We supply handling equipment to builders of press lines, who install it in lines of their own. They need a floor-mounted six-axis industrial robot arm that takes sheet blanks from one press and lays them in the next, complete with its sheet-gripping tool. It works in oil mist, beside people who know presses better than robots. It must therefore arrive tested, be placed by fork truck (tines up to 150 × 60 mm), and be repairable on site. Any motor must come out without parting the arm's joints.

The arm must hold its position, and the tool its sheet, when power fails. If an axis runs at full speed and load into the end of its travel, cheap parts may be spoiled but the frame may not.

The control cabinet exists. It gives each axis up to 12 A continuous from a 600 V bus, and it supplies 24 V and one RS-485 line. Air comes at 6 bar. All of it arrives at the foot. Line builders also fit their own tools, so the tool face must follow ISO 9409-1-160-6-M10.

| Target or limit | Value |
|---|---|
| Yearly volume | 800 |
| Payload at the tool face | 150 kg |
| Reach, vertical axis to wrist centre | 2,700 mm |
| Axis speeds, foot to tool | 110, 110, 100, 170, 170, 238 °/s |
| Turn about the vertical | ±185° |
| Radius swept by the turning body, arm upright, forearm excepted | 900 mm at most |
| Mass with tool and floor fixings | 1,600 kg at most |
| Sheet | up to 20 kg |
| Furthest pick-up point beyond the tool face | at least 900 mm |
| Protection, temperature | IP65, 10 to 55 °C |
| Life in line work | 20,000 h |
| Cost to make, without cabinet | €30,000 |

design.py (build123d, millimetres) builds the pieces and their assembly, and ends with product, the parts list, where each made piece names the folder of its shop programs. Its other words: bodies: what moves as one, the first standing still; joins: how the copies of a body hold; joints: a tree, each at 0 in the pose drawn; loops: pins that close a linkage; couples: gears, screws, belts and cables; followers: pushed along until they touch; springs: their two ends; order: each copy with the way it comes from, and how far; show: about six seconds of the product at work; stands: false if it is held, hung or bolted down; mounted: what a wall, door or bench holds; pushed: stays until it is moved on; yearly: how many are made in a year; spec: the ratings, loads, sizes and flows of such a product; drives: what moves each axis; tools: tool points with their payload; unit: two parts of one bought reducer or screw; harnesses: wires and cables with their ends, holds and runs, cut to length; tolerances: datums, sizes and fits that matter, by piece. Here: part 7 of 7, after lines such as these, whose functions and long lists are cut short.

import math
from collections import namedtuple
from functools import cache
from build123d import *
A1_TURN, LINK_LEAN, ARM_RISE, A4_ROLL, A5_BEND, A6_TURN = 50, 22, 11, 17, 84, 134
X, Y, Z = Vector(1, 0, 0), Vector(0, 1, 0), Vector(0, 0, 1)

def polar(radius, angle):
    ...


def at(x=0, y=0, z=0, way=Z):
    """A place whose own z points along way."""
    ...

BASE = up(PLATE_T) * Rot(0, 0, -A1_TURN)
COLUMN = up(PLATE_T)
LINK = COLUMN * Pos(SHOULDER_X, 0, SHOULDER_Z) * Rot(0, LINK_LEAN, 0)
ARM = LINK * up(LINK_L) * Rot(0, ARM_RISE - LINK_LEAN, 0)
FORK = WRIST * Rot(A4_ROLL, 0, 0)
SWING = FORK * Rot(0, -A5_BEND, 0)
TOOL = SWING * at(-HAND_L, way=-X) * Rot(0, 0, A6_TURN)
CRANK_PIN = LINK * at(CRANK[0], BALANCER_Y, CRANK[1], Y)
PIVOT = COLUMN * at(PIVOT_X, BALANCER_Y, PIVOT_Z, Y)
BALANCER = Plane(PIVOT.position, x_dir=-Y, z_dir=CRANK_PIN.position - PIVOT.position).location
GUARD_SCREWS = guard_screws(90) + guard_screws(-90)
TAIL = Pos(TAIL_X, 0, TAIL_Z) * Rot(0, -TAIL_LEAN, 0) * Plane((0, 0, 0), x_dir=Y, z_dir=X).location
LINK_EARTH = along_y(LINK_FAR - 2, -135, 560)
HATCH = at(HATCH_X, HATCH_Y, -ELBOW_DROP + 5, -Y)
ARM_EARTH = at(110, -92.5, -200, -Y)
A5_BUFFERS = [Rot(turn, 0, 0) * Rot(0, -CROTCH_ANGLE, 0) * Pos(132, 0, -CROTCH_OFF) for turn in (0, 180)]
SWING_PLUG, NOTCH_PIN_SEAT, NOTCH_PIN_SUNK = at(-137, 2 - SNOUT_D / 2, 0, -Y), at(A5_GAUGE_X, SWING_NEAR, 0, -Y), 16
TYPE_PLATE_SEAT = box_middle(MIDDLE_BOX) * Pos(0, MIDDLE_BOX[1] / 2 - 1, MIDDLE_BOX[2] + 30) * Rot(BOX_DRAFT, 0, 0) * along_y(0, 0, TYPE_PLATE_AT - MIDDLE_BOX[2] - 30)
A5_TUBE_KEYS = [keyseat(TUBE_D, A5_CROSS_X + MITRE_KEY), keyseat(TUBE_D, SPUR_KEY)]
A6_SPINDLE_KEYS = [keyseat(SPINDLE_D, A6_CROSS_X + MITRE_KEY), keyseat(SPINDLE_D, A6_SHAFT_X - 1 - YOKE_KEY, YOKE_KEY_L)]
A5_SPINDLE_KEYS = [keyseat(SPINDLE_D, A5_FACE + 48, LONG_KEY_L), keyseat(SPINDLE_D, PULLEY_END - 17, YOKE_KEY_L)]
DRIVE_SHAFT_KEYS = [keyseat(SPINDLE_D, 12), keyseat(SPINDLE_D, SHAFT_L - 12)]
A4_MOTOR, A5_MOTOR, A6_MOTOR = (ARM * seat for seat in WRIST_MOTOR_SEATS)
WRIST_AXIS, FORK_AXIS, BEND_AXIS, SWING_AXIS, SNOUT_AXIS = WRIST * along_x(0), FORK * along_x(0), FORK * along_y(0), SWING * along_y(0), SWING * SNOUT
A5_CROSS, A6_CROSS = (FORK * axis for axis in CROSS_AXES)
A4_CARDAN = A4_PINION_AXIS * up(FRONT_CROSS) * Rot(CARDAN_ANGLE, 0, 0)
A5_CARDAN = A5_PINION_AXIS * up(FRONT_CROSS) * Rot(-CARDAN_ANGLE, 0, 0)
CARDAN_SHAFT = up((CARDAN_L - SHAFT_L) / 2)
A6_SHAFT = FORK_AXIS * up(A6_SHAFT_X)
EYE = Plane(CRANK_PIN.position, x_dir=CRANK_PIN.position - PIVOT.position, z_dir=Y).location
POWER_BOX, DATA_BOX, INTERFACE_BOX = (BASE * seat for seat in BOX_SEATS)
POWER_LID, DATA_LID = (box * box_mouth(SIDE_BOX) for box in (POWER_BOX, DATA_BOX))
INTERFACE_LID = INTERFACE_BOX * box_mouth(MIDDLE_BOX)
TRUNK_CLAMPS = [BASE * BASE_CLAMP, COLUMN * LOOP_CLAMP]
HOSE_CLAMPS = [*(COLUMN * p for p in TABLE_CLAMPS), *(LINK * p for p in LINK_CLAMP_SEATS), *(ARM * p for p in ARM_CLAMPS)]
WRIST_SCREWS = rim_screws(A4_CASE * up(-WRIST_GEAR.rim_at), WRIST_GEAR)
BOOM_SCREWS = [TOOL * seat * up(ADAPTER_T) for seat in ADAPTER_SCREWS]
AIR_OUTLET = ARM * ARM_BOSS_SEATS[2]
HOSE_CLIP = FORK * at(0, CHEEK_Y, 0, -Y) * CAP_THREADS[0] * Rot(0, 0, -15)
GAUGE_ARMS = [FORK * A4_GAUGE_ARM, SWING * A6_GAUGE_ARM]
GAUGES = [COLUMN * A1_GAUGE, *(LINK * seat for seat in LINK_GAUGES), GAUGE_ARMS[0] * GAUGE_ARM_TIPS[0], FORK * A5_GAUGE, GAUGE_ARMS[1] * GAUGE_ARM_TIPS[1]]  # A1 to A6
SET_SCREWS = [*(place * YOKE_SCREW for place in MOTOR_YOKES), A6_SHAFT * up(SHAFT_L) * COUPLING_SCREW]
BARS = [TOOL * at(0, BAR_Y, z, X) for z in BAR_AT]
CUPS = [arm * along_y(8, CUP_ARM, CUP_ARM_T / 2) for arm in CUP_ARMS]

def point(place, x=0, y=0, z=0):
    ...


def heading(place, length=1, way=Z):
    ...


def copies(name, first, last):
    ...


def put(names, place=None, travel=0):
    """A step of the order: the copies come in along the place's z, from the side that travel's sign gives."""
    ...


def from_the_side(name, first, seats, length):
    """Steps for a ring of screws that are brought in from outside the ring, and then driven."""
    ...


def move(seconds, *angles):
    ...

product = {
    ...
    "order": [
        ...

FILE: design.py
        {"group": "wrist", "steps": [  # the gear rooms are filled through their plugs once they are closed, and each roller is turned into its belt before its screw is tightened
            put(["Wrist fork-1"]),
            put(["Wrist buffer-1"], FORK * A5_BUFFERS[0], 30),
            put(["Zero gauge-5"], GAUGES[4], 40),
            put(["Wrist buffer-2"], FORK * A5_BUFFERS[1], 30),
            put(["@A5 tube"], FORK_AXIS, 350),
            put(["Mitre shim-2"], A5_CROSS, 80),
            put(["@A5 cross shaft"], A5_CROSS, 175),
            put(copies("Screw M6x16", 3, 4), A5_CROSS, 95),
            put(["Mitre shim-3"], A6_CROSS, 80),
            put(["@A6 cross shaft"], A6_CROSS, 175),
            put(copies("Screw M6x16", 5, 6), A6_CROSS, 95),
            put(["@swing body"], FORK_AXIS, -260),
            put(["@trunnion"], BEND_AXIS, 175),
            put(copies("Screw M6x25", 1, 6), BEND_AXIS, 110),
            put(["@A5 spindle"], BEND_AXIS, -330),
            put(["Wrist cap-1"], BEND_AXIS, -50),
            put(copies("Painted screw M8x55", 1, 20), BEND_AXIS, -70),
            put(["@A6 pulley"], BEND_AXIS, 80),
            put(["Small bearing inner-7", "Small bearing outer-7"], BEND_AXIS, 55),
            put(["Tensioner hub-1", "Tensioner roller-1"], BEND_AXIS, 80),
            put(["Screw M6x25 with thread lock-1"], BEND_AXIS, 95),
            put(["Tensioner spacer-1"], BEND_AXIS, 80),
            {"put": ["Yoke key-3"], "path": [heading(BEND_AXIS * A5_SPINDLE_KEYS[1].at, 8), heading(BEND_AXIS, 40)]},
            put(["@A5 pulley"], BEND_AXIS, 45),  # drawn on by a stud in the spindle's end
            put(["Pulley washer-1"], BEND_AXIS, 15),
            put(["Pulley screw with thread lock-1"], BEND_AXIS, 30),
            put(["Tensioner hub-2", "Tensioner roller-2"], BEND_AXIS, 55),
            put(["Screw M6x60 with thread lock-1"], BEND_AXIS, 95),
            put(["Belt cover gasket-1"], BEND_AXIS, 10),
            put(["Belt cover-1"], BEND_AXIS, 10),
            put(copies("Screw M5x16", 1, 14), BEND_AXIS, 25),
            put(["@A4 reducer"], FORK_AXIS, 300),
            put(copies("Screw M10x80", 1, 12), FORK_AXIS, 110),
            put(["Key-10"], WRIST_AXIS * A5_TUBE_KEYS[1].at, 8),
            put(["A5 wheel-1"], WRIST_AXIS, 200),
            put(["@wrist input"], WRIST_AXIS, 230),
            put(["Small bearing inner-6", "Small bearing outer-6"], WRIST_AXIS, 115),
            put(["Bearing plate-1"], WRIST_AXIS, 110),
            put(copies("Screw M5x16", 33, 36), WRIST_AXIS, 120),
            put(["Yoke key-4"], FORK_AXIS * A6_SPINDLE_KEYS[1].at, 8),
        ]},
        put(["@wrist"], WRIST_AXIS, -220),
        *from_the_side("Painted screw M10x50", 1, WRIST_SCREWS, 51),
        {"group": "A6 drive shaft", "steps": [  # each shaft goes in on its motor, and its tip is led onto the wrist's stub through the hatch
            put(["Drive shaft-1"]),
            put(["Key-11"], A6_SHAFT * DRIVE_SHAFT_KEYS[0].at, 8),
            put(["Key-12"], A6_SHAFT * DRIVE_SHAFT_KEYS[1].at, 8),
            put(["Spindle coupling-1"], A6_SHAFT, -30),
            put(["Motor coupling-1"], A6_SHAFT, 30),
            put(["Wrist motor-3", "Wrist stator-3", "Wrist brake-3", "Wrist resolver-3", "Wrist rotor-3"], A6_MOTOR, 30),
            put(["Set screw with thread lock-3"], SET_SCREWS[2], 12),
        ]},
        put(["@A6 drive shaft"], A6_SHAFT, 770),
        put(copies("Screw M10x30", 9, 12), A6_MOTOR, 220),
        {"group": "A4 drive shaft", "steps": [
            put(["Drive shaft-2"]),
            put(["Key-13"], A4_CARDAN * CARDAN_SHAFT * DRIVE_SHAFT_KEYS[0].at, 8),
            put(["Key-14"], A4_CARDAN * CARDAN_SHAFT * DRIVE_SHAFT_KEYS[1].at, 8),
            put(["Joint head-1", "Wrist yoke-1"], A4_CARDAN, -30),
            put(["Joint head-2", "Motor yoke-1"], A4_CARDAN, 30),
            put(["Wrist motor-1", "Wrist stator-1", "Wrist brake-1", "Wrist resolver-1", "Wrist rotor-1"], A4_MOTOR, 30),
            put(["Set screw with thread lock-1"], SET_SCREWS[0], 12),
        ]},
        {"put": ["@A4 drive shaft"], "path": [heading(WRIST_AXIS, 27), heading(A4_CARDAN, 820)]},
        put(copies("Screw M10x30", 1, 4), A4_MOTOR, 220),
        {"group": "A5 drive shaft", "steps": [
            put(["Drive shaft-3"]),
            put(["Key-15"], A5_CARDAN * CARDAN_SHAFT * DRIVE_SHAFT_KEYS[0].at, 8),
            put(["Key-16"], A5_CARDAN * CARDAN_SHAFT * DRIVE_SHAFT_KEYS[1].at, 8),
            put(["Joint head-3", "Wrist yoke-2"], A5_CARDAN, -30),
            put(["Joint head-4", "Motor yoke-2"], A5_CARDAN, 30),
            put(["Wrist motor-2", "Wrist stator-2", "Wrist brake-2", "Wrist resolver-2", "Wrist rotor-2"], A5_MOTOR, 30),
            put(["Set screw with thread lock-2"], SET_SCREWS[1], 12),
        ]},
        {"put": ["@A5 drive shaft"], "path": [heading(WRIST_AXIS, 27), heading(A5_CARDAN, 820)]},
        put(copies("Screw M10x30", 5, 8), A5_MOTOR, 220),
        put(["Hose clip-1"], HOSE_CLIP, 20),
        put(["Air outlet-1"], AIR_OUTLET, 20),
        put(["Hatch cap-1"], ARM * HATCH, 20),
        put(copies("Gauge dowel", 1, 2), GAUGE_ARMS[0], 20),
        put(["Gauge arm-1"], GAUGE_ARMS[0], 20),
        put(["Screw M8x25 with thread lock-1"], GAUGE_ARMS[0], 30),
        put(["Zero gauge-4"], GAUGE_ARMS[0], 30),
        put(copies("Gauge dowel", 3, 4), GAUGE_ARMS[1], 20),
        put(["Short gauge arm-1"], GAUGE_ARMS[1], 20),
        put(["Screw M8x25 with thread lock-2"], GAUGE_ARMS[1], 30),
        put(["Zero gauge-6"], GAUGE_ARMS[1], 30),
        put(["Oil plug-3"], FORK, -20),
        put(["Oil plug-4"], FORK, 20),
        put(["Grease plug-1"], SWING * SWING_PLUG, 20),
        *(put([f"Hose clamp-{2 * k + 1}"], HOSE_CLAMPS[k], 30) for k in range(2, 6)),
        put(["Earth stud-1"], COLUMN, 20),
        put(["Earth stud-2"], ARM * ARM_EARTH, 20),
        {"put": ["Earth stud-3"], "path": [[0, 0, 150], point(Pos(*polar(200, 12 - A1_TURN)))]},
        put(["Earth stud-4"], LINK * LINK_EARTH, 20),
        put(copies("Connection box", 1, 2), POWER_BOX, 30),
        {"group": "interface box", "steps": [
            put(["Interface box-1"]),
            put(["Type plate-1"], INTERFACE_BOX * TYPE_PLATE_SEAT, 10),
            put(copies("Screw M3x6", 5, 8), INTERFACE_BOX * TYPE_PLATE_SEAT, 15),
        ]},
        put(["@interface box"], POWER_BOX, 150),
        put(copies("Screw M8x20", 1, 12), POWER_BOX, 160),
        put(["Power grommet-1"], POWER_BOX, 140),
        put(["Data grommet-1"], DATA_BOX, 140),
        put(["Interface grommet-1"], INTERFACE_BOX, 140),
        put(["Earth stud-5"], POWER_BOX, 140),
        put(copies("Board post", 1, 4), DATA_BOX, 140),
        put(["Resolver board-1"], DATA_BOX, 130),
        put(copies("Screw M3x6", 1, 4), DATA_BOX, 130),  # the cable set is laid now, into open clamps
        {"put": ["Trunk clamp-2"], "path": [heading(TRUNK_CLAMPS[0], 90), heading(TRUNK_CLAMPS[0], 200, X)]},
        {"put": copies("Screw M6x80", 1, 2), "path": [heading(TRUNK_CLAMPS[0], 130), heading(TRUNK_CLAMPS[0], 200, X)]},
        {"put": ["Trunk clamp-4"], "path": [heading(TRUNK_CLAMPS[1], 40), heading(TRUNK_CLAMPS[1], -500, Y)]},
        {"put": copies("Screw M6x80", 3, 4), "path": [heading(TRUNK_CLAMPS[1], 90), heading(TRUNK_CLAMPS[1], -500, Y)]},
        *(put([f"Hose clamp-{k}"], place, 30) for k, place in zip((3, 4, 6, 8, 10, 12), HOSE_CLAMPS)),
        *(put(copies("Screw M6x65", 2 * k + 1, 2 * k + 2), place, 70) for k, place in enumerate(HOSE_CLAMPS)),
        {"group": "rod", "steps": [
            put(["Balancer rod-1"]),
            put(["Spring plate-1"], BALANCER, -80),
            put(["Rod nut-1"], BALANCER, -45),
        ]},
        {"group": "rod eye", "steps": [
            put(["Rod eye-1"]),
            put(["Eye bearing inner-1", "Eye bearing outer-1"], EYE, 60),
        ]},
        {"group": "counterbalance", "steps": [  # closed in a press against 8 kN; the eye is set with thread lock; a split spacer holds the rod out until it hangs on both pins
            put(["Balancer barrel-1"]),
            put(["Rod guide-1"], BALANCER, 60),
            put(["Rod wiper-1"], BALANCER, 20),
            put(["Outer spring-1"], BALANCER, -560),
            put(["Middle spring-1"], BALANCER, -560),
            put(["Inner spring-1"], BALANCER, -560),
            put(["@rod"], BALANCER, -680),
            put(["@rod eye"], BALANCER, 50),
            put(["Balancer lid-1"], BALANCER, -20),
            put(copies("Screw M12x35", 13, 16), BALANCER, -45),
        ]},
        put(["@counterbalance"], PIVOT, 200),
        put(["Eye retainer-1"], CRANK_PIN, 20),
        put(["Screw M16x35 with thread lock-1"], CRANK_PIN, 45),
        {"put": ["Trunnion retainer-1"], "path": [[0, -50, 0], [0, 0, 260]]},
        {"put": ["Screw M16x40 with thread lock-1"], "path": [[0, -62, 0], [0, 0, 200]]},
        {"put": ["Pivot cap-1"], "path": [[0, -20, 0], [0, 0, 260]]},
        {"group": "far fork pocket", "steps": [
            put(["Pocket outrigger-1"]),
            put(["Fork pocket-2"], PIVOT, 20),
        ]},
        {"put": ["@far fork pocket"], "path": [[0, 0, 5], [0, 300, 0]]},
        {"put": copies("Screw M16x45", 1, 3), "path": [[0, 0, -70], [0, 400, 0]]},
        {"put": ["Cable guard-1"], "path": [heading(BASE, 85, Y), heading(BASE, -6, X), heading(BASE, 400, Y)]},  # round the gauge post
        put(["Cable guard-2"], BASE * at(way=-Y), 500),
        *(put([f"Guard screw-{k}"], BASE * seat, 14) for k, seat in enumerate(GUARD_SCREWS, 1)),
        {"group": "power lid", "steps": [
            put(["Power lid-1"]),
            put(["Power socket-1"], POWER_LID, 15),
            put(copies("Screw M4x8", 1, 4), POWER_LID, 40),
        ]},
        {"group": "data lid", "steps": [
            put(["Data lid-1"]),
            put(["Data socket-1"], DATA_LID, 25),
            put(["Panel nut-1"], DATA_LID, -20),
        ]},
        {"group": "interface plate", "steps": [
            put(["Interface plate-1"]),
            put(["Air inlet-1"], INTERFACE_LID, 25),
            put(["Panel nut-2"], INTERFACE_LID, -20),
            put(["Signal socket-1"], INTERFACE_LID, 25),
            put(["Panel nut-3"], INTERFACE_LID, -20),
            put(copies("Port plug", 1, 3), INTERFACE_LID, 12),
        ]},
        put(["Box gasket-1"], POWER_LID, 30),
        put(["@power lid"], POWER_LID, 40),
        put(copies("Screw M5x16", 15, 18), POWER_LID, 25),
        put(["Box gasket-2"], DATA_LID, 30),
        put(["@data lid"], DATA_LID, 40),
        put(copies("Screw M5x16", 19, 22), DATA_LID, 25),
        put(["Interface gasket-1"], INTERFACE_LID, 30),
        put(["@interface plate"], INTERFACE_LID, 40),
        put(copies("Screw M5x16", 23, 26), INTERFACE_LID, 25),
        put(["Power plug-1"], POWER_LID, 15),
        {"group": "slot cover", "steps": [
            put(["Slot cover-1"]),
            put(["Blind grommet-1"], PIVOT, -12),
        ]},
        {"put": ["@slot cover"], "path": [[0, -8, 0], heading(TAIL, 160)]},
        put(copies("Screw M8x16", 1, 4), TAIL, 25),
        put(copies("Ear screw", 1, 2), PIVOT, -20),
        {"group": "near fork pocket", "steps": [
            put(["Pocket plate-1"]),
            put(["Fork pocket-1"], PIVOT, -20),
        ]},
        put(["@near fork pocket"], PIVOT, -30),
        put(copies("Screw M16x40", 33, 35), PIVOT, -230),
        {"group": "boom", "steps": [
            put(["Boom shoe-1"]),
            put(copies("Shoe pin", 1, 2), TOOL, -15),
            put(["Boom adapter-1"], TOOL, -20),
            put(copies("Screw M10x25 with thread lock", 1, 4), TOOL, -45),
            put(["Boom frame-1"], CUPS[0], -110),
            put(copies("Screw M10x45", 1, 4), CUPS[0], -100),
            put(copies("Cross bar", 1, 3), CUPS[0], -20),
            put(copies("Screw M8x40", 1, 6), CUPS[0], 50),
            put(["Cup arm-1", "Cup arm-3", "Cup arm-5"], BARS[0], -200),
            put(["Cup arm-2", "Cup arm-4", "Cup arm-6"], BARS[0], 340),
            put(copies("Screw M5x16", 27, 32), CUPS[0], 30),
            put(copies("Suction cup", 1, 6), CUPS[0], 40),
            put(copies("Nut M8", 1, 6), CUPS[0], -20),
            put(["Vacuum ejector-1"], CUPS[0], -20),
            put(copies("Screw M5x35", 1, 2), CUPS[0], -45),
        ]},
        put(["@boom"], TOOL, 30),
        *from_the_side("Screw M10x35", 1, BOOM_SCREWS, 36),
    ],
    "show": [
        move(1.2, 20, 0, 31, -A4_ROLL, -104, 90 - A6_TURN), move(1.1, 20, -43, -8, -A4_ROLL, -108, 90 - A6_TURN),
        move(1, 20, -2, 25, -A4_ROLL, -100, 90 - A6_TURN), move(1.7, -170, -10, -12, 40, -71, 33 - A6_TURN),
        move(1.1, -170, -43, -8, -A4_ROLL, -108, 90 - A6_TURN), move(1.6, 0, 0, 0, 0, 0, 0),
    ],
    "stands": False,
    "mounted": [*copies("Floor plate", 1, 4), *copies("Anchor stud", 1, 12)],
    # Each gauge arm is screwed on first, and its dowel holes are reamed through arm and casting in one pass.
    "tolerances": {"together": [["Wrist fork", "Gauge arm"], ["Swing body", "Short gauge arm"]]},
    "spec": {"grams": 1365000, "ip": 65, "celsius": [10, 55]},  # IP65 for motors, gear rooms and boxes; 1,245 kg, plus an estimated 120 kg of floor plates, fork pockets and boom
}
